We keep losing workshop and small-factory fit-outs because our customers move machines around and don't want an electrician each time. I want a straight length of plug-in busbar trunking: three phases, neutral and earth, plus a three-wire 50 V control bus, with six outlets and whatever joins it to the next length. It runs at 100 A and 400 V in rooms up to 35 °C, to IEC 61439-6 with 6 kV impulse. The supply can deliver a 12 kA fault peak and lets through 1.5 million A²s. A 30 m run with 100 A spread evenly along it may lose 3 V between phases. Tap-off boxes will be designed to suit your outlet. Earth has to make first and break last.

Lengths repeat every 3,000 mm, with outlets every 500 mm right across the joints. The run hangs on edge in our existing brackets, up to 2 m apart. They take a section 92 mm high and 27.5 mm deep, hold its back 25 mm off the wall and open by hand. Boxes weigh up to 2.5 kg each, and I don't want more than 3 mm of sag. One fitter lifts a length, so keep it under 8 kg. He joins it from the front with a screwdriver, and any length must come out later without shifting its neighbours. IP55 with the outlets shut. With one open, neither a finger nor a 1 mm wire may touch anything live.

Plan on 20,000 lengths a year at about €60 each to make. We're a roll-forming and assembly shop: the line takes coil up to 0.8 mm, and we have no seam welder.

---

**What sizes the conductors**

Voltage drop decides the section. Aluminium at 70 °C has about 0.0366 Ω·mm²/m, so 3 V over 30 m with spread load needs √3 × 100 × 0.0366 × 15 / 3 = 32 mm². I take a 10 × 4 mm bar, which keeps 38 mm² after its grooves. Copper of equal resistance would weigh 2.2 kg a length against 1.2 kg and costs far more per kilogram, so the €60 aim settles on aluminium 6101.

Aluminium makes a poor plug contact. Each bar therefore gets eight short riders, one at each outlet and each end, with a silvered copper face. The bars stand on edge, so that jaws from the front grip both sides. At 15 mm pitch the riders are 10 mm apart.

**Holding the bars through a fault**

At 12 kA two neighbouring bars push apart with 2×10⁻⁷ × 12,000² / 0.015 = 1.9 kN/m. Supports only at the outlets, 500 mm apart, would bend a bar to 1.92 × 500² / 12 / 26.7 = 1,500 MPa. At 100 mm spacing that falls to 60 MPa, but takes about 30 supports a length.

One extruded PC-ABS rail holds all four bars along their whole length instead. Its lips enter grooves in the bars, and its ribs carry the control strips. If one 1.9 mm seat wall takes the whole push 5.1 mm above its root, it sees 1.92 × 5.1 × 6 / 1.9² = 16 MPa. PC-ABS yields at about 55 MPa cold but at less beside a 70 °C bar, so the fault test must be run on a hot rail.

**A steel skin that is also beam and earth**

An extruded aluminium casing with a 1.5 mm wall would weigh about 2.9 kg, cost more and leave our line idle. I roll two pieces from 0.6 mm galvanised steel: a back channel and a front plate. The channel's edges are hemmed flat over the plate's flanges, so no seam needs welding. The hems form lips 1.8 mm thick and 8 mm high, on which tap-off boxes hook.

With about 160 mm² of steel between outlets, the casing conducts roughly like a phase bar, so it serves as the earth conductor. On edge, its back and sides alone give about 104,000 mm⁴. A 2 m span with its boxes carries 0.072 N/mm and sags 5 × 0.072 × 2,000⁴ / (384 × 205,000 × 104,000) = 0.7 mm.

**An outlet that guards twice**

A cover alone keeps water out, but once it is open a 1 mm wire passes any port that admits a jaw. Separate flaps for seven ports would mean seven springs. One sliding shutter covers them all and overlaps each power port by 1.4 mm. The box's earthed guide blade pushes it aside down a 38° ramp; the stroke is 7.5 mm. The spring holds it shut with about 1.7 N.

The blade then enters a jaw of two beryllium copper leaves riveted to the back channel. Jaw and riders lie at nearly the same depth, so a blade that leads the power jaws by 8 mm makes earth first and breaks it last. That lead is a condition on the tap-off box. A fault warms the leaves by about 40 K at their narrowest, 20 mm² for the pair.

The cover swings on two moulded pins and latches at its free edge. It squeezes 3 mm foam to a nominal 2 mm.

**A joint that opens from the front**

Ends that telescope are cheap, but a length could then leave only by shifting its neighbour. Bolted links need at least eight bolts for four poles, and they clamp the bars. With bars at 70 °C and casing at 50 °C, the bars outgrow the steel by 2.4 mm; held rigid, each would push with about 2 kN.

So the joint is a block that plugs on from the front. Each pole has two copper fingers, sprung onto the riders with an estimated 29 N per contact. At their narrowest the pair has 27 mm², or 3.7 A/mm². The bars float 1.5 mm each way, and the fingers still overlap the riders by more than 8 mm at the worst end of travel. Three bronze bridges join the control strips.

Getting sixteen contacts over the riders can take about 300 N, so four captive M6 screws draw the block home. At 4 N·m each clamps with about 4 / (0.2 × 0.006) = 3.3 kN. Steel sleeves keep that load off the plastic. Behind, a 1.5 mm steel plate bears on both casings under the screws and carries earth across. Two of its pins hold the next length while the fitter works.

The rail is pinned near one end only. Its free end can move about 9 mm when hot, with 17 mm to the next length's control strips.

**How 20,000 a year shapes the pieces**

- The casing is punched in the coil, rolled, painted and then closed. The earth path's contact areas stay bare.
- Rail and bars are constant sections, sawn to length.
- The outlets' plastic parts are injection moulded at 120,000 of each a year. The outlet body snaps into its window, which saves 24 screws a length. Draft and openings under the snaps let simple two-part tools do most of the work; the cover needs two small slides.
- The joint cover is die-cast in aluminium A380: seal grooves, screw bosses and skirts come in one shot.
- Fingers, riders, earth leaves and bridges are stamped from strip.
- Screws, conical washers, blind clinch nuts, sleeves, pins, rivets and O-rings are bought.

**Order of assembly**

Riders are welded to the bars, and bars and control strips slide into the rail from its ends. The back plate and earth leaves are riveted to the open channel. Rail, end insulators, sleeves and front plate follow, and the hems are pressed shut. Silicone fills the corner under each hem's edge near both ends, where the joint seals bear. Finished outlets snap in. The joint block is built apart, staked into its cover, plugged on and screwed down.

**Check against the brief**

- 3,000 mm repeat, outlets at 500 mm: met. The casing is 2,996 mm with 4 mm between casings, and the first outlet at 148 mm keeps the spacing across joints.
- Bracket section 92 × 27.5 mm: met between outlets and away from the joints, which are 101 mm high. Behind each outlet two rivet heads stand out 1.8 mm, so brackets must sit clear of them.
- IEC 61439-6: not shown until its design verification is complete, including the tests below.
- 100 A at 35 °C: to be tested. Loss is 3 × 100² × 0.97 mΩ/m = 29 W/m, and the casing should rise about 12 K.
- 3 V over 30 m: 2.5 V in the bars, leaving 0.5 V for the joints; contact resistance is to be tested.
- 400 V, 6 kV impulse: to be tested. Bars lie 6 mm behind the front plate; the closest air paths are estimated at 5.5 mm. The standard asks just that for 6 kV, so the tolerances on these paths have to be worked out.
- 12 kA, 1.5 million A²s: to be tested. A bar warms by about 16 K.
- Sag 3 mm: met between joints, at 0.7 mm. A span with a joint in it, and twist from boxes hanging in front, are to be tested.
- Under 8 kg: met by estimate, at 6.7 to 7.2 kg.
- Control bus: met, with three 2.5 mm² strips.
- Earth first and last: met with the 8 mm lead above.
- Finger and wire: to be tested. A wire pushed with 1 N should not move the shutter.
- Joined from the front with a screwdriver: met.
- Removal: met on geometry. With both blocks off, one end eases back 8.5 mm to free its pins, the other comes forward, and the length leaves edgewise. The nuts stand 13 mm behind the casing, so this uses 21.5 of the 25 mm.
- IP55: to be tested on aged samples. The covers bow, which leaves the foam at their free corners squeezed by only about a quarter, and less after creep. This stays open: if the samples leak, the cover must be stiffer or latch at both free corners.
- Coil limit and no seam welding: met, with 0.6 mm sheet in both rolled pieces. The 1.5 mm back plate is stamped, not rolled.
- €60: not costed; a priced parts list with labour has to settle it. Aluminium bars, rolled steel and snapped outlets serve it.

One more weak spot: the paint of the front plate and the joint cover lies inside the screw clamp. The washers spring only about 0.2 mm, so 0.03 mm of settling costs roughly an eighth of the clamp. Before release both need masking round their screw holes, and the clamp has to be measured on aged joints.

design.py (build123d, millimetres) builds the pieces and their assembly, and ends with product, the parts list, where each made piece names the folder of its shop programs. Its other words: bodies: what moves as one, the first standing still; joins: how the copies of a body hold; joints: a tree, each at 0 in the pose drawn; after: joints that move first; holds_by: the pair that keeps a setting, or hand, or load; flexible: thin and springy; stops: copies that meet at the end of a range; springs: their two ends; cables: drawn only; order: each copy with the way it comes from, and how far; show: about six seconds of the product at work; stands: false if it is held, hung or bolted down; mounted: what a wall, door or bench holds; set: formed after fitting; comes_out: pulls right out; in_place: wound, tied or threaded where it sits; limbs: a latch, tab or flap that bends as part of its piece; carries: the load of its use; yearly: how many are made in a year; spec: the ratings, loads, sizes and flows of such a product; turn: leaves its place by turning; tools: tool points with their payload. Part 1 of 3:

FILE: design.py
"""Straight busbar trunking length: 100 A, 3L + N + PE with a control bus, 3 m, six shuttered outlets.

Pieces are built with X along the run, Y across it and Z out of the casing's front face, which is Z = 0.

A joint is made from the front: its four captive screws are undone and the block is drawn off, the next length
is hung on the back plate's pins, and the block is plugged onto both lengths and screwed down.
"""

from math import asin, cos, degrees, hypot, pi, radians, sin, tan

from build123d import *


# Run
LENGTH = 3000
END_GAP = 2  # from the middle of a joint to each casing
OUTLETS, OUTLET_PITCH, FIRST_OUTLET = 6, 500, 148
POLES, POLE_PITCH = 4, 15
BOLT_X, BOLT_Y, BOLT_HOLE = 78, 34.5, 7.2
DRAFT, DEEP_DRAFT, SHALLOW_DRAFT, DOME_DRAFT = 1, 0.6, 2, 30
SHUT_OFF = 3  # the lean of snap arms, beside which a mould's halves meet
PLAY, ROOT_R, CORNER_R = 0.2, 0.4, 0.5  # the play of mouldings, and their radii at roots and in upright corners

# Casing
CASING_W, CASING_D, LIP_H = 92, 27.5, 8
SHEET, BACK_R, STEP, STEP_ANGLE = 0.6, 1.2, 0.7, 30  # the front plate sits on a step in the channel's sides, which lean out again toward the back
HEM_L = 6.5  # the hems are pressed flat on the front plate's flanges, down to their bends
SEALANT_L, SEALANT_LEG = 105, 0.8  # at both ends a fillet of sealant shuts the gap under each hem's edge, to beyond the joint's seal
WINDOW_L, WINDOW_W, WINDOW_R = 47, 65, 1
NOTCH = [(21.5, 37), (54, 33), (59.5, 27.5), (64.5, 29.5), (70.5, 21.5)]  # each step: its end from the joint's middle, its half width
NOTCH_R = 0.6
SLOT_X, SLOT_Y, SLOT_L, SLOT_W = 21.5, 37, 12, 5.4  # in the back, for the joint's locating pins
RIVET_D, RIVET_HOLE, RIVET_HEAD_D, RIVET_HEAD_H = 3, 3.1, 5.25, 1.8
LABEL_L, LABEL_W, LABEL_T, LABEL_R, LABEL_X, LABEL_Y = 112, 65, 0.15, 1, 533.5, -6.5

# Earth jaw: two leaves of two fingers each
EARTH_L, EARTH_T, EARTH_R = 24, 0.6, 1.2
EARTH_FOOT, EARTH_HEEL, INNER_HEEL, EARTH_TOUCH = 44.5, 34, 29.3, -6.2
EARTH_TOE, EARTH_TOE_ANGLE, INNER_TOE, INNER_TOE_ANGLE = 3.5, 32, 1.8, 20
EARTH_SLIT, EARTH_SLIT_Z = 1, -14
EARTH_SHOULDER, EARTH_TIP_X = -13, 6  # one corner is cut back, for 5.5 of air to the neutral's rider
EARTH_WIPE = 0.6
EARTH_RIVET_XS, EARTH_RIVET_Y = (-6, 6), 39.9
LUG_L, LUG_SLIT, LUG_Y, LUG_TOP = 4, 3, 31.4, 1.2

# Conductors
BAR_T, BAR_END = 4, 29.5
BAR_H, BAR_R = 10, 0.5
GROOVE_RISE, GROOVE_W, GROOVE_D, GROOVE_R = 2.3, 1.4, 0.7, 0.3
RIDER_L, RIDER_T, RIDER_H = 16, 0.5, 7
BAR_FLOAT = 1.5  # room at each end for a bar to grow in the casing
BUS_W, BUS_T, BUS_TOP, BUS_R = 2.5, 1, -9, 1.5  # control bus, sunk in the ribs for 8 of creepage
EYE_X, EYE_R, EYE_L, EYE_TIP, EYE_OPEN, EYE_HOLE = 9.5, 2, 6.5, 3.4, 14, 2.9  # each strip's fixed point: an eye, shut through the rail's web at the joint's end

# Insulating rail
RAIL_END, RAIL_TOP, RAIL_WALL, CHANNEL_W = 10, -2.5, 1, 10.2
RAIL_FLOOR, GRIP_T = 2.2, 1.9
RAIL_PLAY, RAIL_ROOM = 0.2, 0.3  # bars and strips slide in the rail, and the rail under what holds it down
NEUTRAL_DROP, PHASE_KEY_INSET = 1.5, 3  # the neutral's outer wall is lower, for the keys that fix the phase order
NIB_W, NIB_H = 0.45, 0.8
ANCHOR_D, ANCHOR_L, ANCHOR_HOLE, ANCHOR_DEPTH, ANCHOR_PASS = 3, 6, 3.2, 2.7, 3.6  # two pins fix the rail at the joint's end; hot, its other end grows 9 of the 17 to the next length's eyes

# End insulator
INSULATOR_X, TOOTH_T = 49.5, 2.5
INSULATOR_END, COMB_END, CRADLE_D, CRADLE_BORE, CRADLE_Y, TOOTH_TIP = 97, 86, 14.8, 11.3, 31, -13.5
BEARER_L, BEARER_W, BEARER_H = 6, 38, 0.2
LIMITER_D, LIMITER_BORE = 11, 7  # steel sleeves, ordered to length, keep the screws' load off the plastic and bond both sheets
DIMPLES, DIMPLE_W = [(54, 4), (63.5, 10)], 7  # middle and length of the pockets between the poles

# Outlet body
OUTLET_L, OUTLET_W, OUTLET_H, OUTLET_R, SHOULDER_R, OUTLET_DRAFT = 72, 83, 12, 6, 2.5, 3
SOCKET_Y, SOCKET_D, BOSS_D, BOSS_H = 43.5, 7.5, 12, 9
OUTLET_WALL, OUTLET_CROWN, FLOOR_T, WELL_R = 1.4, 2.2, 1.3, 1
FOOT_Z = 0.2  # the skirt stands clear of the casing, so that the tabs can be pushed past their catch
POCKET_L, POCKET_W, POCKET_R = 50, 66, 1.5
PORT_L, PORT_W = 5, 9
BUS_PORT_X, BUS_PORT_L, BUS_PORT_W = -14, 3, 2.6
GUIDE_END, GUIDE_Y, GUIDE_L, GUIDE_W = -22, 31.15, 7.7, 2.3  # slot for the plug's earthed guide blade, a round-edged copper flat of 7.5 x 2 whose chamfered tip leads its jaws by 8
GUIDE_BLADE_T, SCREEN_Y = 2, 29.25
RIB_T, HOLD_DOWN_X, HOLD_DOWN_GAP, STOP_Y, STOP_W = 1.2, 18, 10, 24.5, 7
TAB_W, TAB_T, TAB_TIP_T, TAB_ROOT, TAB_BARB = 7, 1.2, 1.1, 6.4, 0.6
TAB_SLIT, TAB_POST, TAB_SHOULDER = 1.4, 3, 1.2
BARRIER_L, BARRIER_T, BARRIER_TIP, FENCE_L, FENCE_T, FENCE_TIP = 16, 1.6, -4.5, 10, 1.4, -5.5
LEAD_L, LEAD_W = 1.5, 0.6  # the lead-in on what slips over or into the rail
PEG_XS = (-20.5, 19.5)  # unequal, so that the top plate fits one way
PEG_D, PEG_L, PEG_HEAD_D, PEG_HEAD_H, PEG_BOSS_D = 2.5, 7.2, 4, 1, 5.5

# Shutter, its spring and the top plate
STROKE, PORT_LAP, BLADE_T, SLIDE_PLAY = 7.5, 1.4, 1.6, 0.1
RUNNER_Y, RUNNER_W = 30.75, 4
PORT_ROOM = 0.7  # the open shutter stands so far beside the neutral's port
RAMP_H, KEEL_L, KEEL_TIP_L, KEEL_TIP_H = 9.5, 8.5, 1.2, 0.5  # the ramp is as long as the stroke, at 38 degrees to the plug's way
TANG_D, TANG_L, SPRING_Y, SPRING_SEAT_T = 2.2, 4, 25.4, 2
SPRING_D, SPRING_WIRE, SPRING_COILS, SPRING_FREE = 3.2, 0.35, 18, 24.5
TOP_T, PORT_LEAD = 1.6, 0.6

# Outlet cover and seals
COVER_L, COVER_W, COVER_R, COVER_GAP = 57, 73, 2.5, 0.8
COVER_T = 3.2  # it squeezes foam of 15 kPa by 31% at the hinges, and by a quarter at the free corners, which bow 0.23
HINGE_X, HINGE_Y, HINGE_FLOOR, HINGE_SLOT = -32.9, 24, 6.2, 6.6  # two hinges lie sunk in the body's shoulder
KNUCKLE_L, KNUCKLE_MOUTH, PIN_D = 6, 1.8, 2
LATCH_W, LATCH_T, LATCH_NOSE, LATCH_BEVEL, STRAP_T, LATCH_SWING = 16, 1, 1.9, 1, 1.6, 8  # a thumb frees it with about 20 N
BARB = 0.8  # square: even without friction it holds four times its 7 N of the seal's push
CATCH_Z, CATCH_H, CATCH_LEAD, LATCH_SLOT_W, LATCH_STOP_X = 2.2, 2.2, 0.3, 17, 31.7
FOAM_T, SEAL_W, SEAL_GAP = 3, 3, 2

# Joint cover
JOINT_L, JOINT_W, RIM_H, RIM_R, VALLEY_W, VALLEY_Z = 200, 98, 10, 2, 83.6, 3
BEAD_L, BEAD_W, BEAD_H, BEAD_CORNER, BEAD_R = 15, 101, 11.5, 3.5, 2.5
PIP_L, PIP_W, PIP_H = 12, 5, 0.4
PANEL_H, PANEL_R, PANEL_CORNER = 9.5, 1.5, 6
PANEL_FOOT, PANEL_TOP = [(70, 29), (45, 39)], [(67, 27), (52, 33)]  # the corners of one quarter
GUSSET_X, GUSSET_T, GUSSET_H = 39.5, 2.8, 8.5
STUD_X, STUD_Y, STUD_HEAD_D, STUD_HEAD_H = 51, 25, 5.4, 1
CAST_WALL, CAST_PLAY, CAST_R, VALLEY_R = 1.6, 0.4, 0.8, 0.6
CAST_DRAFT, SKIRT_DRAFT, CORE_DRAFT = 2, 2.2, 3.5
STUD_D, STUD_L, SCREW_CORE = 3.5, 4, 4.4
STUD_CORD, STUD_SEAT_D, STUD_SEAT_H = 1.5, 7.2, 1.2  # O-rings 3.5 x 1.5 shut the studs' holes
JOINT_SEAL_L, JOINT_SEAL_ROOM, BACKING_T = 9, 2, 3
LEG_LEAD_W, LEG_LEAD_H = 0.4, 0.8  # the legs' lead-in lies within what the back gasket fills
CREST_W, CREST_FOOT, CREST_RELIEF, CREST_SQUEEZE, FRONT_SQUEEZE = 2, 6, 1, 0.5, 0.6  # the front plate gives 0.1 before it is backed
CREST_CORNER = 1.2  # the crest's cut corners press 0.5 into the hems' sealant
SCREW_BOSS_D, SCREW_BOSS_Z = 13, 4.2
SCREW_CORD, SCREW_SEAT_D, SCREW_SEAT_H = 2, 7.7, 2.5  # O-rings 4.5 x 2 under the washers are squeezed 23% on the screws' necks, whatever the torque

# Back plate and its gasket
PLATE_END_W, PLATE_NOTCH_YS, PLATE_NOTCH_W, PLATE_NOTCH_D = 82, (20.5, -3.5), 6, 5
PLATE_T, PLATE_R, EMBOSS_H, PAD_D = 1.5, 1, 2, 14
STIFFENER_Y, STIFFENER_L, STIFFENER_W = 14, 168, 10
PLATE_RIVET_X, RIVET_PAD_D = 50, 9
LOCATOR_D, LOCATOR_L = 5, 12  # the pins stand 7.5 above the free gasket, 5.5 of it parallel
PILOT_RIM, PILOT_HEAD_H, PILOT_POINT, PILOT_TAPER = 1.2, 0.8, 2, 15
GASKET_L, GASKET_HOLE_L, GASKET_HOLE_W, GASKET_R = 189, 176, 88, 3

# Contact block
BLOCK_L, BLOCK_W, BLOCK_R, BLOCK_WALL, CARRIER_Z = 112, 61.6, 5, 1.4, 1
CELL_L, TROUGH_L, TROUGH_W, BARRIER_LAP, BARRIER_ROOM = 80.8, 51, 7.6, 6, 1.2
SPACER_X, SPACER_T, SPACER_W, SPACER_H = 23.2, 2, 3.9, 12  # each finger can follow its bar 0.55 off centre
FINGER_L, FINGER_T, FINGER_FOOT, FINGER_H, FINGER_R = 80, 1, -12, 18, 0.6
FLARE_Z, FLARE_L, FLARE_ANGLE, FLARE_R = -10, 3.4, 23, 1
RELIEF_X, RELIEF_W, RELIEF_TOP = 26.75, 1.5, -8.5
CLASP_X, CLASP_L, CLASP_T, CLASP_R, CLASP_W = 33, 10, 0.6, 2.4, 9.7  # finger spring
CLASP_TOP, CLASP_TOUCH, CLASP_TOE, CLASP_TOE_ANGLE, CLASP_SEAT = 6.2, -8.6, 2.3, 20, 4.8
PRELOAD = 0.2  # how far leaf springs stand into what they press
CLASP_FREE, BRIDGE_FREE = 5, 3.5  # degrees that they are bent further than they sit: about 29 N on a finger, 2.2 N on a bus strip
BRIDGE_T, BRIDGE_W, BRIDGE_TIP_W, BRIDGE_R, BRIDGE_PAD_L, BRIDGE_PAD_W = 0.6, 2, 1, 1.2, 12, 4.2
BRIDGE_KNEE, BRIDGE_TOUCH, BRIDGE_TOE, BRIDGE_TOE_ANGLE = 7.5, 24, 2.5, 15
POST_D, POST_HOLE, POST_L, POST_PITCH, POST_HEAD_D, POST_HEAD_H = 1.8, 1.9, 2.1, 8, 3, 0.7

# DIN 7964 M6 x 35 captive screw, NF E 25-511 conical washer and blind clinch nut
SCREW_D, HEAD_D, HEAD_H, HEAD_RIM, HEAD_FLAT, RECESS_L, RECESS_W, RECESS_D = 6, 12, 4.6, 2, 7.3, 6.6, 1.2, 3
SCREW_L, THREAD_L, NECK_D, SCREW_PITCH, SCREW_POINT, SCREW_TURNS = 35, 8, 4.5, 1, 0.6, 10
COLLAR_L, WASHER_LAND = 1, 0.7  # the collar under the head that centres the washer, and the rims on which that beds
WASHER_D, WASHER_BORE, WASHER_T, WASHER_H = 12, 6.1, 1.2, 1.5  # as 4 N m (3.3 kN) presses it 0.2 flatter: 0.03 of settling costs an eighth of the clamp
NUT_D, NUT_H, NUT_SHANK_D, NUT_SHANK_H = 11, 4, 8.7, 0.9
NUT_CAP_D, NUT_CAP_H, NUT_DEPTH = 7.8, 11.5, 10.5
BLOCK_LIFT = 40  # drawn off so far, the joint's block is clear of the casing

# Sizes that follow
CASING_L = LENGTH - 2 * END_GAP
BACK_Z = LIP_H - CASING_D
RAIL_BACK = BACK_Z + SHEET
SEAT_Z = RAIL_BACK + RAIL_FLOOR
BAR_TOP, GROOVE_Z = SEAT_Z + SLIDE_PLAY + BAR_H, SEAT_Z + SLIDE_PLAY + GROOVE_RISE
OVER_RAIL = RAIL_TOP + RAIL_ROOM
LIP_Y, FLANGE_H = CASING_W / 2 - 3 * SHEET, LIP_H - 1.5 * SHEET
STEP_Z = SHEET - 2.5 * SHEET * tan(radians(STEP_ANGLE / 2))
STEP_FOOT = STEP_Z - STEP / tan(radians(STEP_ANGLE))
RAIL_W = (POLES - 1) * POLE_PITCH + CHANNEL_W + 2 * RAIL_WALL
BUS_SLOT = POLE_PITCH - CHANNEL_W - 2 * RAIL_WALL
FENCE_Y, PHASE_KEY_TIP = RAIL_W / 2 + PLAY + FENCE_T / 2, RAIL_TOP - NEUTRAL_DROP / 2
RAIL_L, BAR_L, BUS_L = LENGTH - 2 * RAIL_END, LENGTH - 2 * BAR_END, LENGTH - RAIL_END - EYE_X
RIDER_W = BAR_T + 2 * RIDER_T
OUTLET_XS = [FIRST_OUTLET + k * OUTLET_PITCH for k in range(OUTLETS)]
RIDER_XS = [BAR_END + RIDER_L / 2, *OUTLET_XS, LENGTH - BAR_END - RIDER_L / 2]
POLE_YS = [((POLES - 1) / 2 - k) * POLE_PITCH for k in range(POLES)]
BUS_YS = [y - POLE_PITCH / 2 for y in POLE_YS[:-1]]
BOLTS = [(x, y) for x in (BOLT_X, -BOLT_X) for y in (BOLT_Y, -BOLT_Y)]
STUDS = [(x, y) for x in (STUD_X, -STUD_X) for y in (STUD_Y, -STUD_Y)]
FLOOR_Z, LEDGE_Z = SEAL_GAP + FLOOR_T, OUTLET_H - COVER_T - SEAL_GAP
SEAL_HOLE_L, SEAL_HOLE_W = POCKET_L + 2 * PLAY, POCKET_W + 2 * PLAY
HINGE_Z, KNUCKLE_R = (OUTLET_H + LEDGE_Z) / 2, (OUTLET_H - LEDGE_Z) / 2
CATCH_X, STRAP_Z = OUTLET_L / 2 - OUTLET_WALL, OUTLET_H - STRAP_T
LATCH_X = CATCH_X - SLIDE_PLAY - (OUTLET_H - CATCH_Z) * tan(radians(SHUT_OFF))
TAB_X, PORTAL_Z = WINDOW_L / 2 - SLIDE_PLAY, LEDGE_Z + TOP_T
GUIDE_X, KEEL_X, BLADE_L = GUIDE_END + GUIDE_L / 2, GUIDE_END + PLAY, PORT_L + 2 * PORT_LAP
LUG_X = (EARTH_L + LUG_L) / 2 + LUG_SLIT
EARTH_RIVETS = [(x + GUIDE_X + u, EARTH_RIVET_Y) for x in OUTLET_XS for u in EARTH_RIVET_XS]
PLATE_RIVETS = [(PLATE_RIVET_X, y) for y in (BOLT_Y, -BOLT_Y)]
ANCHORS = [(PLATE_RIVET_X, y) for y in (BUS_YS[0], BUS_YS[-1])]
LOCATORS = [(-SLOT_X - way * (SLOT_L - SLOT_W) / 2, way * SLOT_Y) for way in (1, -1)]  # at opposite ends of the next casing's slots, so that they set it lengthwise too
SPRING_X, SPRING_Z = BLADE_L / 2 + SPRING_SEAT_T, FLOOR_Z + SLIDE_PLAY + BLADE_T
SPRING_L, POCKET_LEAN = POCKET_L / 2 - SPRING_X, (LEDGE_Z - FLOOR_Z) * tan(radians(DEEP_DRAFT))
BEAD_X = (JOINT_L - BEAD_L) / 2
GROOVE_TOP = LIP_H + JOINT_SEAL_ROOM
PLATE_Z = BACK_Z - EMBOSS_H
CAP_TOP = PANEL_H - CAST_WALL
TROUGH_Z, DECK_Z, CEILING_Z = FINGER_FOOT - PLAY, CARRIER_Z + BLOCK_WALL, CAP_TOP - BLOCK_WALL
AXIS_H = BEAD_W / 2

FROM_FOOT, FROM_TOP = (Align.CENTER, Align.MIN), (Align.CENTER, Align.MAX)
FROM_LEFT, FROM_RIGHT = (Align.MIN, Align.CENTER), (Align.MAX, Align.CENTER)


def level(z):
    """The plane at that height over the casing's front face."""
    return Plane.XY.offset(z)


def edges_at(builder, z):
    """The edges that lie flat at that height."""
    return builder.edges().filter_by(Plane.XY).filter_by_position(Axis.Z, z - 0.01, z + 0.01)


def roots_at(builder, z):
    """The inside corners among them."""
    return edges_at(builder, z).filter_by(lambda edge: edge.is_interior)


def poles(count=POLES):
    """The places of the bars across the run, or of the ribs between them."""
    return GridLocations(0, POLE_PITCH, 1, count)


def both_sides(half):
    """A section's points, from those of its right half."""
    return [*half, *[(-u, v) for u, v in reversed(half)]]


def notch_points(start, inset=0):
    """The stepped notch from x = start inward, measured from the joint's middle."""
    steps = [step for step in NOTCH if step[0] > start]
    half, x = [], start
    for (end, width), (_, following) in zip(steps, [*steps[1:], (0, 0)]):
        end += inset if following > width else -inset
        half += [(x, inset - width), (end, inset - width)]
        x = end
    return [*half, *[(u, -v) for u, v in reversed(half)]]


def channel_points(top):
    """Right half of the back channel's middle line, from the middle of the back up to that height."""
    lip, back = (CASING_W - SHEET) / 2, BACK_Z + SHEET / 2
    return [(0, back), (lip, back), (lip - STEP, STEP_FOOT), (lip, STEP_Z), (lip, top)]


def make_back_channel(shut=True):
    """Its hems stand open until the front plate lies in it."""
    line = channel_points(FLANGE_H)
    with BuildPart() as channel:
        with BuildSketch(Plane.YZ):
            with BuildLine():
                FilletPolyline(*line, radius=[BACK_R - SHEET / 2, 1.5 * SHEET, 2.5 * SHEET])
                if shut:
                    hem = JernArc(line[-1], (0, 1), SHEET, 180)
                    PolarLine(hem @ 1, HEM_L, -90)
                else:
                    PolarLine(line[-1], pi * SHEET + HEM_L, 90)
            trace(line_width=SHEET)
            mirror(about=Plane.YZ)
        extrude(amount=CASING_L / 2, both=True)
        with BuildSketch(level(BACK_Z)):
            with GridLocations(LENGTH - 2 * SLOT_X, 2 * SLOT_Y, 2, 2):
                RectangleRounded(SLOT_L, SLOT_W, WINDOW_R)
            with GridLocations(LENGTH - 2 * BOLT_X, 2 * BOLT_Y, 2, 2):  # bolt holes
                Circle(BOLT_HOLE / 2)
            with Locations(*[(x - LENGTH / 2, y) for x, y in EARTH_RIVETS + PLATE_RIVETS]):  # solid rivets swell in these and shut them
                Circle(RIVET_HOLE / 2)
            with Locations(*[(x - LENGTH / 2, y) for x, y in ANCHORS]):  # for the rail's pins, inside the joint's gasket
                Circle(ANCHOR_PASS / 2)
        extrude(amount=SHEET, mode=Mode.SUBTRACT)
    return channel.part


def make_front_plate():
    side = CASING_W / 2 - 1.5 * SHEET
    with BuildPart() as plate:
        with BuildSketch(Plane.YZ):
            with BuildLine():
                FilletPolyline(*both_sides([(side, FLANGE_H), (side, -SHEET / 2)]), radius=1.5 * SHEET)
            trace(line_width=SHEET)
        extrude(amount=CASING_L / 2, both=True)
        with BuildSketch() as cuts:
            with Locations((-LENGTH / 2, 0)):
                Polygon(*notch_points(0), align=None)
            fillet(cuts.vertices(), NOTCH_R)
            mirror(about=Plane.YZ)
            with GridLocations(LENGTH - 2 * BOLT_X, 2 * BOLT_Y, 2, 2):
                Circle(BOLT_HOLE / 2)
            with Locations(*[(x - LENGTH / 2, 0) for x in OUTLET_XS]):  # outlet windows
                RectangleRounded(WINDOW_L, WINDOW_W, WINDOW_R)
        extrude(amount=SHEET, both=True, mode=Mode.SUBTRACT)
    return plate.part


def make_hem_sealant():
    """Gunned under a hem's edge and wiped to a fillet, on which the joint seal's corner bears."""
    with BuildPart() as bead:
        with BuildSketch(Plane.YZ):
            with BuildLine():
                Polyline((LIP_Y + SHEET, SHEET), (LIP_Y, SHEET), (LIP_Y, SEALANT_LEG), (LIP_Y - SEALANT_LEG, 0), (LIP_Y, 0))
                JernArc((LIP_Y, 0), (1, 0), SHEET, 90)
            make_face()
        extrude(amount=SEALANT_L / 2, both=True)
    return bead.part


def earth_leaf_points(side):
    """The middle line of the earth jaw's outer (1) or inner (-1) leaf, from its foot to its toe. The outer foot lies on the inner."""
    heel, toe, angle = (EARTH_HEEL, EARTH_TOE, EARTH_TOE_ANGLE) if side > 0 else (INNER_HEEL, INNER_TOE, INNER_TOE_ANGLE)
    foot, nose = RAIL_BACK + EARTH_T + side * EARTH_T / 2, GUIDE_Y + side * ((GUIDE_BLADE_T + EARTH_T) / 2 - EARTH_WIPE)
    return [(EARTH_FOOT, foot), (heel, foot), (nose, EARTH_TOUCH), (nose + side * toe * sin(radians(angle)), EARTH_TOUCH + toe * cos(radians(angle)))]


def earth_lug_points():
    """The middle line of the lug beside the outer leaf."""
    start = earth_leaf_points(1)[0]
    return [start, (LUG_Y, start[1]), (LUG_Y, LUG_TOP)]


def earth_leaf(side):
    """A leaf spring, slit into two fingers. The pair grips the plug's guide blade before its jaws reach the riders, and leaves it last; a fault's current draws them together."""
    with BuildPart(mode=Mode.PRIVATE) as leaf:
        with BuildSketch(Plane.YZ):
            with BuildLine():
                FilletPolyline(*earth_leaf_points(side), radius=EARTH_R + EARTH_T / 2)
            trace(line_width=EARTH_T)
        extrude(amount=EARTH_L, both=True)
        with BuildSketch(Plane.XZ):
            Polygon((-EARTH_L / 2, BACK_Z), (EARTH_L / 2, BACK_Z), (EARTH_L / 2, EARTH_SHOULDER), (EARTH_TIP_X, EARTH_TOUCH - EARTH_R), (EARTH_TIP_X, 0), (-EARTH_L / 2, 0), align=None)
            with Locations((0, EARTH_SLIT_Z / 2)):
                SlotOverall(-EARTH_SLIT_Z, EARTH_SLIT, rotation=90, mode=Mode.SUBTRACT)
        extrude(amount=-CASING_W, mode=Mode.INTERSECT)
        with Locations(*[(x, EARTH_RIVET_Y, RAIL_BACK) for x in EARTH_RIVET_XS]):
            Hole(RIVET_HOLE / 2)
    return leaf.part


def make_inner_earth_tab():
    return earth_leaf(-1)


def make_earth_tab():
    """The outer leaf. Its lug stands in the outlet's window, so that neither the front plate nor the outlet goes on the wrong way round."""
    leaf = earth_leaf(1)
    with BuildPart() as tab:
        add(leaf)
        with BuildSketch(level(RAIL_BACK + EARTH_T)):  # the foot runs on past the slit between leaf and lug
            with Locations(((EARTH_L + LUG_SLIT) / 2, EARTH_HEEL + LUG_SLIT)):
                Rectangle(LUG_SLIT, EARTH_FOOT - EARTH_HEEL - LUG_SLIT, align=FROM_FOOT)
                Circle(LUG_SLIT / 2, mode=Mode.SUBTRACT)
        extrude(amount=EARTH_T)
        with BuildSketch(Plane.YZ.offset(LUG_X)):
            with BuildLine():
                FilletPolyline(*earth_lug_points(), radius=EARTH_R + EARTH_T / 2)
            trace(line_width=EARTH_T)
        extrude(amount=LUG_L / 2, both=True)
    return tab.part


def rivet(grip):
    """A solid rivet as set, through that grip."""
    radius = ((RIVET_HEAD_D / 2) ** 2 + RIVET_HEAD_H ** 2) / (2 * RIVET_HEAD_H)
    with BuildPart() as solid:
        with Locations((0, 0, RIVET_HEAD_H - radius)):
            Sphere(radius)
        split(bisect_by=Plane.XY)
        mirror(about=level(-grip / 2))
        with BuildSketch():
            Circle(RIVET_D / 2)
        extrude(amount=-grip)
    return solid.part


def make_earth_rivet():
    return rivet(SHEET + 2 * EARTH_T)


def make_plate_rivet():
    return rivet(SHEET + PLATE_T)


def make_label():
    with BuildPart() as label:
        with BuildSketch():
            RectangleRounded(LABEL_L, LABEL_W, LABEL_R)
        extrude(amount=LABEL_T)
    return label.part


def make_insulating_rail():
    seat, lip, web = BAR_T + 2 * RAIL_PLAY, GROOVE_W - 2 * RAIL_PLAY, BUS_TOP - BUS_T
    with BuildPart() as rail:
        with BuildSketch(Plane.YZ) as section:
            with Locations((0, RAIL_BACK)):
                Rectangle(RAIL_W, RAIL_TOP - RAIL_BACK, align=FROM_FOOT)
            with Locations(*[(y, SEAT_Z) for y in POLE_YS]):  # a channel and a seat for each bar
                Rectangle(CHANNEL_W, CASING_D, align=FROM_FOOT, mode=Mode.SUBTRACT)
                Rectangle(seat + 2 * GRIP_T, GROOVE_Z + lip / 2 - SEAT_Z, align=FROM_FOOT)
                Rectangle(seat, GROOVE_Z - lip / 2 - SEAT_Z, align=FROM_FOOT, mode=Mode.SUBTRACT)
                Rectangle(seat - 2 * GROOVE_D, CASING_D, align=FROM_FOOT, mode=Mode.SUBTRACT)
            with Locations(*[(y, SEAT_Z) for y in BUS_YS]):  # hollow ribs between the channels
                RectangleRounded(BUS_SLOT, web - RAIL_WALL - SEAT_Z, CORNER_R, align=FROM_FOOT, mode=Mode.SUBTRACT)
            with Locations(*[(y, web) for y in BUS_YS]):  # slots for the bus strips
                Rectangle(BUS_SLOT, CASING_D, align=FROM_FOOT, mode=Mode.SUBTRACT)
            with Locations(*[(y, BUS_TOP + RAIL_PLAY) for y in BUS_YS]):  # nibs that they slide in under, and whose slopes centre the joint's bridges
                with GridLocations(BUS_SLOT, 0, 2, 1):
                    Polygon((-NIB_W, 0), (NIB_W, 0), (0, NIB_H), align=None)
            with Locations((RAIL_W / 2, RAIL_TOP - NEUTRAL_DROP)):  # the neutral's low wall
                Rectangle(CHANNEL_W, CASING_D, align=FROM_FOOT, mode=Mode.SUBTRACT)
            corners = section.face().outer_wire().vertices()
            fillet(corners.filter_by(lambda v: v.Y < SEAT_Z + PLAY or v.Y > RAIL_TOP - NEUTRAL_DROP - PLAY), ROOT_R)
            corners = section.face().outer_wire().vertices()
            fillet(corners.filter_by(lambda v: abs(v.Y - GROOVE_Z) < lip and min(abs(v.X - y) for y in POLE_YS) < BAR_T / 2), GROOVE_R)
        extrude(amount=RAIL_L / 2, both=True)
        with BuildSketch(level(RAIL_BACK)):  # holes for the pins that fix it, under the hollow ribs
            with Locations(*[(x - LENGTH / 2, y) for x, y in ANCHORS]):
                Circle(ANCHOR_HOLE / 2)
        extrude(amount=ANCHOR_DEPTH, mode=Mode.SUBTRACT)
        with BuildSketch(level(web - RAIL_WALL - CORNER_R)):  # holes through the webs for the bus strips' eyes
            with Locations((EYE_X + EYE_L - LENGTH / 2, 0)), poles(POLES - 1):
                Circle(EYE_HOLE / 2)
        extrude(amount=CASING_D, mode=Mode.SUBTRACT)
    return rail.part


def make_busbar():
    with BuildPart() as bar:
        with BuildSketch(Plane.YZ):
            RectangleRounded(BAR_T, BAR_H, BAR_R, align=FROM_TOP)
            with Locations(*[(way * BAR_T / 2, GROOVE_Z - BAR_TOP) for way in (1, -1)]):  # grooves for the rail's lips
                RectangleRounded(2 * GROOVE_D, GROOVE_W, GROOVE_R, mode=Mode.SUBTRACT)
        extrude(amount=BAR_L / 2, both=True)
    return bar.part


def make_contact_rider():
    side = (BAR_T + RIDER_T) / 2
    with BuildPart() as rider:
        with BuildSketch(Plane.YZ):
            with BuildLine():
                FilletPolyline(*both_sides([(side, RIDER_T - RIDER_H), (side, RIDER_T / 2)]), radius=BAR_R + RIDER_T / 2)
            trace(line_width=RIDER_T)
        extrude(amount=RIDER_L / 2, both=True)
    return rider.part


def make_bus_strip(shut=True):
    """It is fed into the rail by its straight end, which stays free. The eye at the other end passes round the rail's web, and its tip is then pressed up into the web's hole."""
    with BuildPart() as strip:
        with BuildSketch(Plane.XZ):
            with BuildLine():
                run = Line((RAIL_L / 2, 0), (RAIL_L / 2 - BUS_L, 0))
                bow = JernArc(run @ 1, run % 1, EYE_R, 180 if shut else 180 - EYE_OPEN)
                leg = PolarLine(bow @ 1, EYE_L - BUS_R, direction=bow % 1)
                knee = JernArc(leg @ 1, leg % 1, BUS_R, 90)
                PolarLine(knee @ 1, EYE_TIP - BUS_R, direction=knee % 1)
            trace(line_width=BUS_T)
        extrude(amount=BUS_W / 2, both=True)
    return strip.part


def make_end_insulator():
    """Its origin lies between the two bolts; the bars end toward -X."""
    front, comb, rear, wall = INSULATOR_X - BOLT_X, COMB_END - BOLT_X, INSULATOR_END - BOLT_X, RAIL_W / 2 - RAIL_WALL
    stop, fork = BAR_END + RIDER_L + BAR_FLOAT - BOLT_X, BAR_TOP + RAIL_PLAY - TOOTH_TIP
    with BuildPart() as insulator:
        with BuildSketch(level(OVER_RAIL)):
            with Locations((front, 0)):
                RectangleRounded(rear - front, 2 * BOLT_Y + CRADLE_D + 2 * RIB_T, TOOTH_T, align=FROM_LEFT)
        extrude(amount=-SHEET - OVER_RAIL)
        with BuildSketch(level(-SHEET)) as pad:  # keys into the casing's notch
            with Locations((-BOLT_X, 0)):
                Polygon(*notch_points(INSULATOR_X, PLAY), align=None)
            fillet(pad.vertices().filter_by_position(Axis.X, front + PLAY, rear), NOTCH_R)
            for x, length in DIMPLES:
                with Locations((x - BOLT_X, 0)), poles(POLES - 1):
                    RectangleRounded(length, DIMPLE_W, NOTCH_R, mode=Mode.SUBTRACT)
        extrude(amount=SHEET)
        fillet(roots_at(insulator, -SHEET), PLAY)
        with BuildSketch():  # two combs astride the bars; the front one stands ahead of the plate, and stops the riders
            with Locations((stop, 0)), poles():
                Rectangle(front - stop + PLAY, CHANNEL_W - 2 * PLAY, align=FROM_LEFT)
        extrude(amount=TOOTH_TIP, taper=DRAFT)
        with BuildSketch(level(OVER_RAIL)):
            with Locations((comb, 0)), poles():
                Rectangle(TOOTH_T, CHANNEL_W - 2 * PLAY, align=FROM_RIGHT)
        extrude(amount=TOOTH_TIP - OVER_RAIL, taper=DRAFT)
        with BuildSketch(Plane.YZ) as forks:
            with Locations(*[(y, TOOTH_TIP) for y in POLE_YS]):
                Trapezoid(BAR_T + 2 * RAIL_PLAY + 2 * fork * tan(radians(DRAFT)), fork, 90 - DRAFT, align=FROM_FOOT)
            fillet(forks.vertices().group_by(Axis.Y)[-1], BAR_R)
        extrude(amount=BOLT_X, both=True, mode=Mode.SUBTRACT)
        with BuildSketch(level(OVER_RAIL)) as cradles:  # cradles for the steel sleeves
            with GridLocations(0, 2 * BOLT_Y, 1, 2):
                Circle(CRADLE_D / 2)
            Rectangle(CRADLE_D, 2 * CRADLE_Y, mode=Mode.SUBTRACT)
            fillet(cradles.vertices(), CORNER_R)
        extrude(amount=RAIL_BACK - OVER_RAIL, taper=DEEP_DRAFT)
        with BuildSketch(level(OVER_RAIL)):  # screens between the outer bars and the sleeves
            with Locations((front - TOOTH_T / 2, 0)), GridLocations(0, 2 * (wall - ROOT_R) - RAIL_WALL, 1, 2):
                Rectangle(comb - front, RAIL_WALL, align=FROM_LEFT)
        extrude(amount=BAR_TOP - OVER_RAIL, taper=DRAFT)
        fillet(roots_at(insulator, OVER_RAIL), ROOT_R)
        with BuildSketch(level(OVER_RAIL)):  # a bearer on the rail's ribs backs the front plate under the joint's seal
            with Locations((BEAD_X - BOLT_X, 0)):
                RectangleRounded(BEARER_L, BEARER_W, WINDOW_R)
        extrude(amount=-BEARER_H, taper=DOME_DRAFT)
        with BuildSketch(level(-SHEET)):
            with GridLocations(0, 2 * BOLT_Y, 1, 2):
                Circle(CRADLE_BORE / 2)
        extrude(amount=RAIL_BACK + SHEET, taper=-DEEP_DRAFT, mode=Mode.SUBTRACT)
    return insulator.part


def make_compression_limiter():
    with BuildPart() as limiter:
        with BuildSketch():
            Circle(LIMITER_D / 2)
            Circle(LIMITER_BORE / 2, mode=Mode.SUBTRACT)
        extrude(amount=-SHEET - RAIL_BACK)
    return limiter.part


def fences(length):
    """Plan of two fences astride the rail."""
    with BuildSketch(mode=Mode.PRIVATE) as plan:
        with GridLocations(0, 2 * FENCE_Y, 1, 2):
            Rectangle(length, FENCE_T)
    return plan.sketch


def outlet_ports():
    """The maker's own tap-off face: four power ports, three bus ports and the slot that lets a plug in one way only."""
    with BuildSketch(mode=Mode.PRIVATE) as ports:
        with poles():
            RectangleRounded(PORT_L, PORT_W, WINDOW_R)
        with Locations((BUS_PORT_X, 0)), poles(POLES - 1):
            RectangleRounded(BUS_PORT_L, BUS_PORT_W, CORNER_R)
        with Locations((GUIDE_X, GUIDE_Y)):
            RectangleRounded(GUIDE_L, GUIDE_W, CORNER_R)
    return ports.sketch


def snap_tab_points():
    """Side view of a snap tab, from the portal's top down its outer face, round the barb and up again."""
    lean = tan(radians(SHUT_OFF))
    top = TAB_X - (PORTAL_Z + SHEET) * lean
    barb, back = WINDOW_L / 2 + TAB_BARB, top - TAB_T - (PORTAL_Z - FLOOR_Z) * lean
    return [(top, PORTAL_Z), (TAB_X, -SHEET), (barb, -SHEET), (barb, -SHEET - PLAY), (TAB_X - PLAY, OVER_RAIL), (TAB_X - TAB_TIP_T, OVER_RAIL), (back, FLOOR_Z), (top - TAB_T, PORTAL_Z)]


def snap_tabs():
    """Four tabs, each hung from a portal that rises through the top plate and carries it on its shoulders; they catch behind the window's edges."""
    lean, slit = tan(radians(DRAFT)), TAB_W / 2 + TAB_SLIT
    rise, post = TAB_ROOT - FLOOR_Z, slit + TAB_POST
    shoulder, side = post - (LEDGE_Z - FLOOR_Z) * lean, snap_tab_points()
    tip, root = side[-3], (side[-2][0] + rise * tan(radians(SHUT_OFF)), TAB_ROOT)
    with BuildPart(mode=Mode.PRIVATE) as tabs:
        with BuildSketch(Plane.XZ):
            Polygon(*side, align=None)
            mirror(about=Plane.YZ)
        extrude(amount=POCKET_W / 2, both=True)
        with BuildSketch(Plane.YZ) as portals:
            with GridLocations(2 * POLE_PITCH, 0, 2, 1):
                Polygon(*both_sides([(TAB_W / 2 - (TAB_ROOT - OVER_RAIL) * lean, OVER_RAIL), (TAB_W / 2, TAB_ROOT), (slit - rise * lean, TAB_ROOT), (slit, FLOOR_Z), (post, FLOOR_Z),
                                     (shoulder, LEDGE_Z), (shoulder - TAB_SHOULDER, LEDGE_Z), (shoulder - TAB_SHOULDER - TOP_T * lean, PORTAL_Z)]), align=None)
            fillet(portals.vertices().group_by(Axis.Y)[-3], CORNER_R)
        extrude(amount=POCKET_L / 2, both=True, mode=Mode.INTERSECT)
        with BuildSketch(Plane.XZ.offset(POLE_PITCH), Plane.XZ.offset(-POLE_PITCH)):  # each tab tapers from its root to its tip
            Polygon(tip, root, (0, TAB_ROOT), (0, OVER_RAIL), align=None)
            mirror(about=Plane.YZ)
        extrude(amount=(TAB_W + TAB_SLIT) / 2, both=True, mode=Mode.SUBTRACT)
    return tabs.part


def cover_outline(gap=0):
    """The outlet cover's outline, grown by gap."""
    with BuildSketch(mode=Mode.PRIVATE) as outline:
        RectangleRounded(COVER_L + 2 * gap, COVER_W + 2 * gap, COVER_R + gap)
    return outline.sketch


def hinges(x=HINGE_X):
    """The places of a cover's two hinges."""
    return Locations((x, HINGE_Y), (x, -HINGE_Y))


def latch_slot_points():
    """Side view of the room for the cover's strap and latch, from the well over the catch bar to the outside."""
    sill, bar = STRAP_Z - COVER_GAP, CATCH_Z + CATCH_H
    return [(COVER_L / 2, OUTLET_H), (COVER_L / 2, sill), (LATCH_STOP_X - PLAY, sill), (LATCH_STOP_X, CATCH_Z), (CATCH_X, CATCH_Z), (CATCH_X + CATCH_LEAD, bar), (OUTLET_L / 2, bar), (OUTLET_L / 2, OUTLET_H)]

def make_outlet_body():
    well, well_wall = cover_outline(COVER_GAP), cover_outline(COVER_GAP + RIB_T)
    rib_x, rib_off = SPRING_X + STROKE + POCKET_LEAN, (SPRING_D + RIB_T) / 2 + RAIL_ROOM
    stop_x = (WINDOW_L - BARRIER_T) / 2 - PLAY
    ports, tabs, fence_plan = outlet_ports(), snap_tabs(), fences(FENCE_L)
    with BuildPart() as body:
        with BuildSketch(level(FOOT_Z)):
            RectangleRounded(OUTLET_L, OUTLET_W, OUTLET_R)
        extrude(amount=OUTLET_H - FOOT_Z, taper=OUTLET_DRAFT)
        fillet(body.edges().group_by(Axis.Z)[-1], SHOULDER_R)

        # Cored from behind; the skirt lands on the casing under a plug's push
        with BuildSketch(level(FOOT_Z)):
            RectangleRounded(OUTLET_L - 2 * OUTLET_WALL, OUTLET_W - 2 * OUTLET_WALL, OUTLET_R - OUTLET_WALL)
        extrude(amount=OUTLET_H - OUTLET_CROWN - FOOT_Z, taper=OUTLET_DRAFT, mode=Mode.SUBTRACT)
        extrude(level(LEDGE_Z - OUTLET_WALL) * well_wall, amount=OUTLET_H - OUTLET_CROWN - LEDGE_Z + OUTLET_WALL, taper=-DEEP_DRAFT)
        with BuildSketch(level(SEAL_GAP)):
            RectangleRounded(SEAL_HOLE_L + 2 * SEAL_W, SEAL_HOLE_W + 2 * SEAL_W, POCKET_R + SEAL_W)
        extrude(amount=LEDGE_Z - OUTLET_WALL - SEAL_GAP, taper=-DRAFT)
        with BuildSketch(level(FOOT_Z)):  # walls behind the bosses' pockets, and round the latch's slot
            Rectangle(SOCKET_D, OUTLET_W - 2 * OUTLET_WALL)
            Rectangle(SOCKET_D, 2 * (SOCKET_Y - OUTLET_WALL) - SOCKET_D - 2 * CORNER_R, mode=Mode.SUBTRACT)
            with Locations((CATCH_X, 0)):
                Rectangle(CATCH_X - LATCH_STOP_X + OUTLET_CROWN, LATCH_SLOT_W + 2 * OUTLET_WALL, align=FROM_RIGHT)
        extrude(amount=OUTLET_H - OUTLET_CROWN - FOOT_Z, taper=-DEEP_DRAFT)
        fillet(body.edges().filter_by(lambda edge: edge.is_interior), ROOT_R)

        # Bosses centre it between the casing's lips; their pockets locate a tap-off unit
        with BuildSketch(level(FOOT_Z)):
            with GridLocations(0, 2 * SOCKET_Y, 1, 2):
                Circle(BOSS_D / 2)
            Rectangle(OUTLET_L, 2 * (LIP_Y - PLAY), mode=Mode.INTERSECT)
            Rectangle(OUTLET_L, OUTLET_W - 2 * OUTLET_WALL, mode=Mode.SUBTRACT)
        extrude(amount=BOSS_H - FOOT_Z, taper=DRAFT)
        fillet(body.edges(Select.NEW).filter_by(lambda edge: edge.bounding_box().size.Z > BOSS_H - FOOT_Z - PLAY), CORNER_R)
        with BuildSketch(level(OUTLET_H)):
            with GridLocations(0, 2 * SOCKET_Y, 1, 2):
                Circle(SOCKET_D / 2)
        extrude(amount=-OUTLET_H, taper=DRAFT, mode=Mode.SUBTRACT)

        # The cover's well; its rounded rim lets the cover swing over it
        extrude(level(LEDGE_Z) * well, amount=OUTLET_H - LEDGE_Z, taper=-DEEP_DRAFT, mode=Mode.SUBTRACT)
        fillet(body.faces().sort_by(Axis.Z)[-1].inner_wires()[0].edges(), WELL_R)
        fillet(roots_at(body, LEDGE_Z), ROOT_R)

        # Two slots between cheeks in the shoulder, each with a pin across it for the cover's knuckle
        with BuildSketch(level(HINGE_FLOOR)):
            with hinges(OUTLET_WALL - OUTLET_L / 2):
                Rectangle(2 * KNUCKLE_R - PLAY, HINGE_SLOT + 2 * OUTLET_WALL, align=FROM_LEFT)
        extrude(amount=OUTLET_H - OUTLET_CROWN - HINGE_FLOOR, taper=-DEEP_DRAFT)
        for z, end in ((HINGE_FLOOR, HINGE_X + KNUCKLE_R), (OUTLET_H - COVER_T - COVER_GAP, -COVER_L / 2)):
            with BuildSketch(level(z)):
                with hinges(end):
                    Rectangle(OUTLET_H, HINGE_SLOT + 2 * (z - HINGE_Z) * tan(radians(DEEP_DRAFT)), align=FROM_RIGHT)
            extrude(amount=OUTLET_H - z, taper=-DEEP_DRAFT, mode=Mode.SUBTRACT)
        with BuildSketch(Plane.XZ.offset(HINGE_Y), Plane.XZ.offset(-HINGE_Y)):
            with Locations((HINGE_X, HINGE_Z)):
                Circle(PIN_D / 2)
        extrude(amount=HINGE_SLOT / 2 + PLAY, both=True)

        # A slot in the other shoulder for the cover's latch: its back wall stops the latch, and it is open to a thumb above the bar that the barb catches under
        with BuildSketch(Plane.XZ):
            Polygon(*latch_slot_points(), align=None)
        slot = extrude(amount=LATCH_SLOT_W, both=True, mode=Mode.PRIVATE)
        with BuildSketch(level(CATCH_Z)):
            Rectangle(2 * OUTLET_L, LATCH_SLOT_W)
        add(slot & extrude(amount=OUTLET_H, taper=-DEEP_DRAFT, mode=Mode.PRIVATE), mode=Mode.SUBTRACT)
        with BuildSketch(level(CATCH_Z)):
            with Locations((LATCH_STOP_X, 0)):
                Rectangle(OUTLET_H, LATCH_SLOT_W, align=FROM_LEFT)
        extrude(amount=-CATCH_Z, taper=-DRAFT, mode=Mode.SUBTRACT)

        # The pocket whose walls guide the shutter, ribs beside its spring that end its stroke, and bosses for the top plate
        with BuildSketch(level(LEDGE_Z)) as pocket:
            Rectangle(POCKET_L, POCKET_W)
            with Locations((rib_x, SPRING_Y + rib_off)):
                Rectangle(POCKET_L, RIB_T, align=FROM_LEFT, mode=Mode.SUBTRACT)
            fillet(pocket.vertices(), CORNER_R)
        extrude(amount=FLOOR_Z - LEDGE_Z, taper=DEEP_DRAFT, mode=Mode.SUBTRACT)
        with BuildSketch(level(FLOOR_Z)):
            with Locations(*[(x, 0) for x in PEG_XS]):
                Circle(PEG_BOSS_D / 2)
            with Locations((rib_x, SPRING_Y - rib_off)):
                RectangleRounded(TAB_X - TAB_POST - rib_x, RIB_T, CORNER_R, align=FROM_LEFT)
        extrude(amount=LEDGE_Z - FLOOR_Z, taper=DEEP_DRAFT)
        with Locations(*[(x, 0, LEDGE_Z) for x in PEG_XS]):
            CounterSinkHole((PEG_D + PLAY) / 2, PEG_D / 2 + ROOT_R, LEDGE_Z - SEAL_GAP, counter_sink_angle=90)
        fillet(edges_at(body, FLOOR_Z), ROOT_R)
        extrude(level(SEAL_GAP) * ports, amount=FLOOR_Z - SEAL_GAP, mode=Mode.SUBTRACT)

        # Openings in the floor, and the snap tabs that reach through them
        with BuildSketch(level(SEAL_GAP)):
            with GridLocations(2 * TAB_X - TAB_T - 2 * PLAY, 2 * POLE_PITCH, 2, 2):
                RectangleRounded(TAB_T + 2 * (TAB_SLIT + PLAY), TAB_W + 2 * TAB_SLIT, CORNER_R)
        extrude(amount=FLOOR_Z + ROOT_R - SEAL_GAP, mode=Mode.SUBTRACT)
        add(tabs)
        fillet(edges_at(body, FLOOR_Z).filter_by(lambda edge: tabs.is_inside(edge.center()) and edge.is_interior), ROOT_R)  # the portals' feet

        # Barriers between the poles, fences that locate the rail, and ribs that hold it down against a plug's pull
        with BuildSketch(level(SEAL_GAP)):
            with poles(POLES - 1):
                Rectangle(BARRIER_L, BARRIER_T)
        extrude(amount=BARRIER_TIP - SEAL_GAP, taper=DRAFT)
        extrude(level(SEAL_GAP) * fence_plan, amount=FENCE_TIP - SEAL_GAP, taper=DRAFT)
        chamfer(edges_at(body, FENCE_TIP).filter_by(Axis.X).filter_by_position(Axis.Y, -FENCE_Y, FENCE_Y), LEAD_W)
        with BuildSketch(level(SEAL_GAP)):
            with GridLocations(2 * HOLD_DOWN_X, 0, 2, 1):
                Rectangle(RIB_T, RAIL_W - RAIL_WALL)
            Rectangle(WINDOW_L, HOLD_DOWN_GAP, mode=Mode.SUBTRACT)
            with GridLocations(2 * stop_x, 2 * STOP_Y, 2, 2):  # stops at the window's ends keep a knock off the tabs
                Rectangle(BARRIER_T, STOP_W)
            with GridLocations(stop_x + HOLD_DOWN_X, 2 * STOP_Y, 2, 2):
                Rectangle(stop_x - HOLD_DOWN_X, BARRIER_T)
            with Locations((-GUIDE_X - LUG_X - RIB_T / 2, -FENCE_Y)):  # a key that lands on the earth tab's lug if the outlet is turned round
                Rectangle(RIB_T, WINDOW_W / 2 - ROOT_R - FENCE_Y, align=FROM_TOP)
        extrude(amount=OVER_RAIL - SEAL_GAP, taper=DRAFT)
        fillet(roots_at(body, SEAL_GAP).filter_by_position(Axis.Y, -POCKET_W / 2, POCKET_W / 2), ROOT_R)

        # The guide slot runs on for the shutter's keel. A screen beside it keeps a wire from the neutral, and passes only over the rail's low wall
        with BuildSketch(level(SEAL_GAP)):
            with Locations((GUIDE_END, GUIDE_Y)):
                RectangleRounded(KEEL_L + STROKE + 2 * PLAY, GUIDE_W, CORNER_R, align=FROM_LEFT)
        extrude(amount=FLOOR_T, mode=Mode.SUBTRACT)
        with BuildSketch(level(SEAL_GAP)):
            with Locations((-stop_x / 2, SCREEN_Y)):
                Rectangle(stop_x, BARRIER_T, align=FROM_TOP)
        extrude(amount=PHASE_KEY_TIP - SEAL_GAP, taper=DRAFT)
    return body.part


def keel_points():
    """Side view of the shutter's keel about the blade's upper face, from the top of its ramp round its tip."""
    tip = BLADE_T - RAMP_H
    return [(KEEL_X + STROKE, BLADE_T), (KEEL_X, tip), (KEEL_X, tip - KEEL_TIP_H), (KEEL_X + KEEL_TIP_L, tip - KEEL_TIP_H), (KEEL_X + KEEL_L, -BLADE_T), (KEEL_X + KEEL_L, BLADE_T)]


def make_shutter():
    """A frame with one blade over the power ports and one over the bus ports. Its spring lies at the other end from its two tails, and squares it on the pocket's end wall.
    Its origin lies on the blades' upper face, level with the spring."""
    tail, front = POCKET_LEAN - POCKET_L / 2, POCKET_L / 2 - STROKE - ROOT_R
    runners = [(KEEL_X + STROKE, RUNNER_Y), (tail, -RUNNER_Y)]
    beside, between = SCREEN_Y - PLAY, -BUS_PORT_X - (BUS_PORT_L + BLADE_L) / 2 - PORT_LAP
    with BuildPart() as shutter:
        with BuildSketch() as frame:
            for x, y in runners:
                with Locations((x, y)):
                    RectangleRounded(front - x, RUNNER_W, CORNER_R, align=FROM_LEFT)
            with Locations((SPRING_X - SPRING_SEAT_T / 2, RUNNER_Y)):  # the spring's seat
                RectangleRounded(SPRING_SEAT_T, RUNNER_Y - SPRING_Y + SPRING_D / 2 + CORNER_R, CORNER_R, align=FROM_TOP)
        extrude(amount=BLADE_T, taper=SHALLOW_DRAFT)
        with BuildSketch():
            add(frame.sketch)
            Rectangle(BLADE_L, 2 * RUNNER_Y)
            with Locations((BLADE_L / 2, RUNNER_Y)):
                Rectangle(SPRING_SEAT_T, RUNNER_Y - SPRING_Y + SPRING_D / 2 + CORNER_R, align=FROM_TOP)
            with Locations((BUS_PORT_X, 0)):
                Rectangle(BUS_PORT_L + 2 * PORT_LAP, 2 * beside)
            with Locations((tail, beside - RUNNER_W / 2)):  # this tail passes beside the guide blade, and keeps the ramp from tipping the shutter
                RectangleRounded(-tail, RUNNER_W, CORNER_R, align=FROM_LEFT)
            with Locations((-BLADE_L / 2, 0)):  # the window between the blades frees all four power ports
                RectangleRounded(between, 2 * (POLE_YS[0] + PORT_ROOM) + PORT_W, WINDOW_R, align=FROM_RIGHT, mode=Mode.SUBTRACT)
        extrude(amount=-BLADE_T)
        fillet(edges_at(shutter, -BLADE_T), ROOT_R)  # rides over the ports' edges
        with BuildSketch(Plane.XZ.offset(-RUNNER_Y)):  # the plug's guide blade wedges it right open on the ramp of this keel
            Polygon(*keel_points(), align=None)
        keel = extrude(amount=GUIDE_W, both=True, mode=Mode.PRIVATE)
        with BuildSketch(level(BLADE_T)):
            with Locations((0, GUIDE_Y)):
                Rectangle(POCKET_L, GUIDE_W - PLAY)
        add(keel & extrude(amount=-RAMP_H - KEEL_TIP_H, taper=SHUT_OFF, mode=Mode.PRIVATE))
        with BuildSketch(Plane.YZ.offset(SPRING_X - PLAY)):
            with Locations((SPRING_Y, 0)):
                Circle(TANG_D / 2)
        extrude(amount=TANG_L)
        chamfer(shutter.edges(Select.LAST).filter_by(GeomType.CIRCLE).sort_by(Axis.X)[-1], 2 * PLAY)
    return shutter.part


def make_shutter_spring():
    with BuildPart() as spring:
        with BuildSketch():
            Circle(SPRING_D / 2)
            Circle(SPRING_D / 2 - SPRING_WIRE, mode=Mode.SUBTRACT)
        extrude(amount=SPRING_L)
    return spring.part


def make_top_plate(staked=True):
    """Its origin lies on the face that sits on the outlet body."""
    collar = LEDGE_Z - SPRING_Z - PLAY
    ports = outlet_ports()
    with BuildPart() as plate:
        with BuildSketch():
            RectangleRounded(POCKET_L - 2 * PLAY, POCKET_W - 2 * PLAY, POCKET_R)
            with Locations((GUIDE_X, GUIDE_Y)):
                Rectangle(GUIDE_L, RUNNER_W, align=FROM_FOOT, mode=Mode.SUBTRACT)
            with GridLocations(2 * snap_tab_points()[0][0] - TAB_T, 2 * POLE_PITCH, 2, 2):  # slots for the snap tabs' portals
                RectangleRounded(TAB_T + 3 * PLAY, TAB_W + 2 * (TAB_SLIT + TAB_POST - TAB_SHOULDER + PLAY), ROOT_R, mode=Mode.SUBTRACT)
        extrude(amount=TOP_T)
        with BuildSketch():  # collars that reach down to the shutter
            with poles():
                RectangleRounded(PORT_L + 2 * RIB_T, PORT_W + 2 * RIB_T, WINDOW_R + RIB_T)
            with Locations((BUS_PORT_X, 0)), poles(POLES - 1):
                RectangleRounded(BUS_PORT_L + 2 * RIB_T, BUS_PORT_W + 2 * RIB_T, CORNER_R + RIB_T)
        extrude(amount=-collar)
        extrude(level(-collar) * ports, amount=collar + TOP_T, mode=Mode.SUBTRACT)
        chamfer(plate.edges().group_by(Axis.Z)[-1].filter_by(lambda e: abs(e.center().X) < PORT_L and abs(e.center().Y) < RUNNER_Y), PORT_LEAD)
        with BuildSketch():  # pegs, staked under the outlet's floor
            with Locations(*[(x, 0) for x in PEG_XS]):
                Circle(PEG_D / 2)
        extrude(amount=SEAL_GAP - LEDGE_Z if staked else -PEG_L, taper=DEEP_DRAFT)
        fillet(roots_at(plate, 0), ROOT_R)
        if staked:
            with BuildSketch(level(SEAL_GAP - LEDGE_Z)):
                with Locations(*[(x, 0) for x in PEG_XS]):
                    Circle(PEG_HEAD_D / 2)
            extrude(amount=-PEG_HEAD_H, taper=DOME_DRAFT)
    return plate.part


def latch_points():
    """Side view of a cover's latch, from the cover's face down its outer side, round the square barb, and back under its strap."""
    lean, tip, face = tan(radians(SHUT_OFF)), CATCH_Z - LATCH_NOSE, CATCH_X - SLIDE_PLAY
    return [(LATCH_X - LATCH_BEVEL, OUTLET_H), (LATCH_X + LATCH_BEVEL * lean, OUTLET_H - LATCH_BEVEL), (face, CATCH_Z), (CATCH_X + BARB, CATCH_Z), (CATCH_X + BARB, CATCH_Z - PLAY), (face - 2 * PLAY, tip),
            (face - LATCH_T + LATCH_NOSE * lean, tip), (LATCH_X - LATCH_T + STRAP_T * lean, STRAP_Z), (COVER_L / 2 - PLAY, STRAP_Z), (COVER_L / 2 - PLAY, OUTLET_H)]


def knuckle_rooms():
    """The drafted slices in which a cover's two arms lie."""
    with BuildPart(mode=Mode.PRIVATE) as rooms:
        with BuildSketch(level(OUTLET_H)):
            with hinges():
                Rectangle(COVER_L, KNUCKLE_L)
        extrude(amount=-OUTLET_H, taper=DEEP_DRAFT)
    return rooms.part
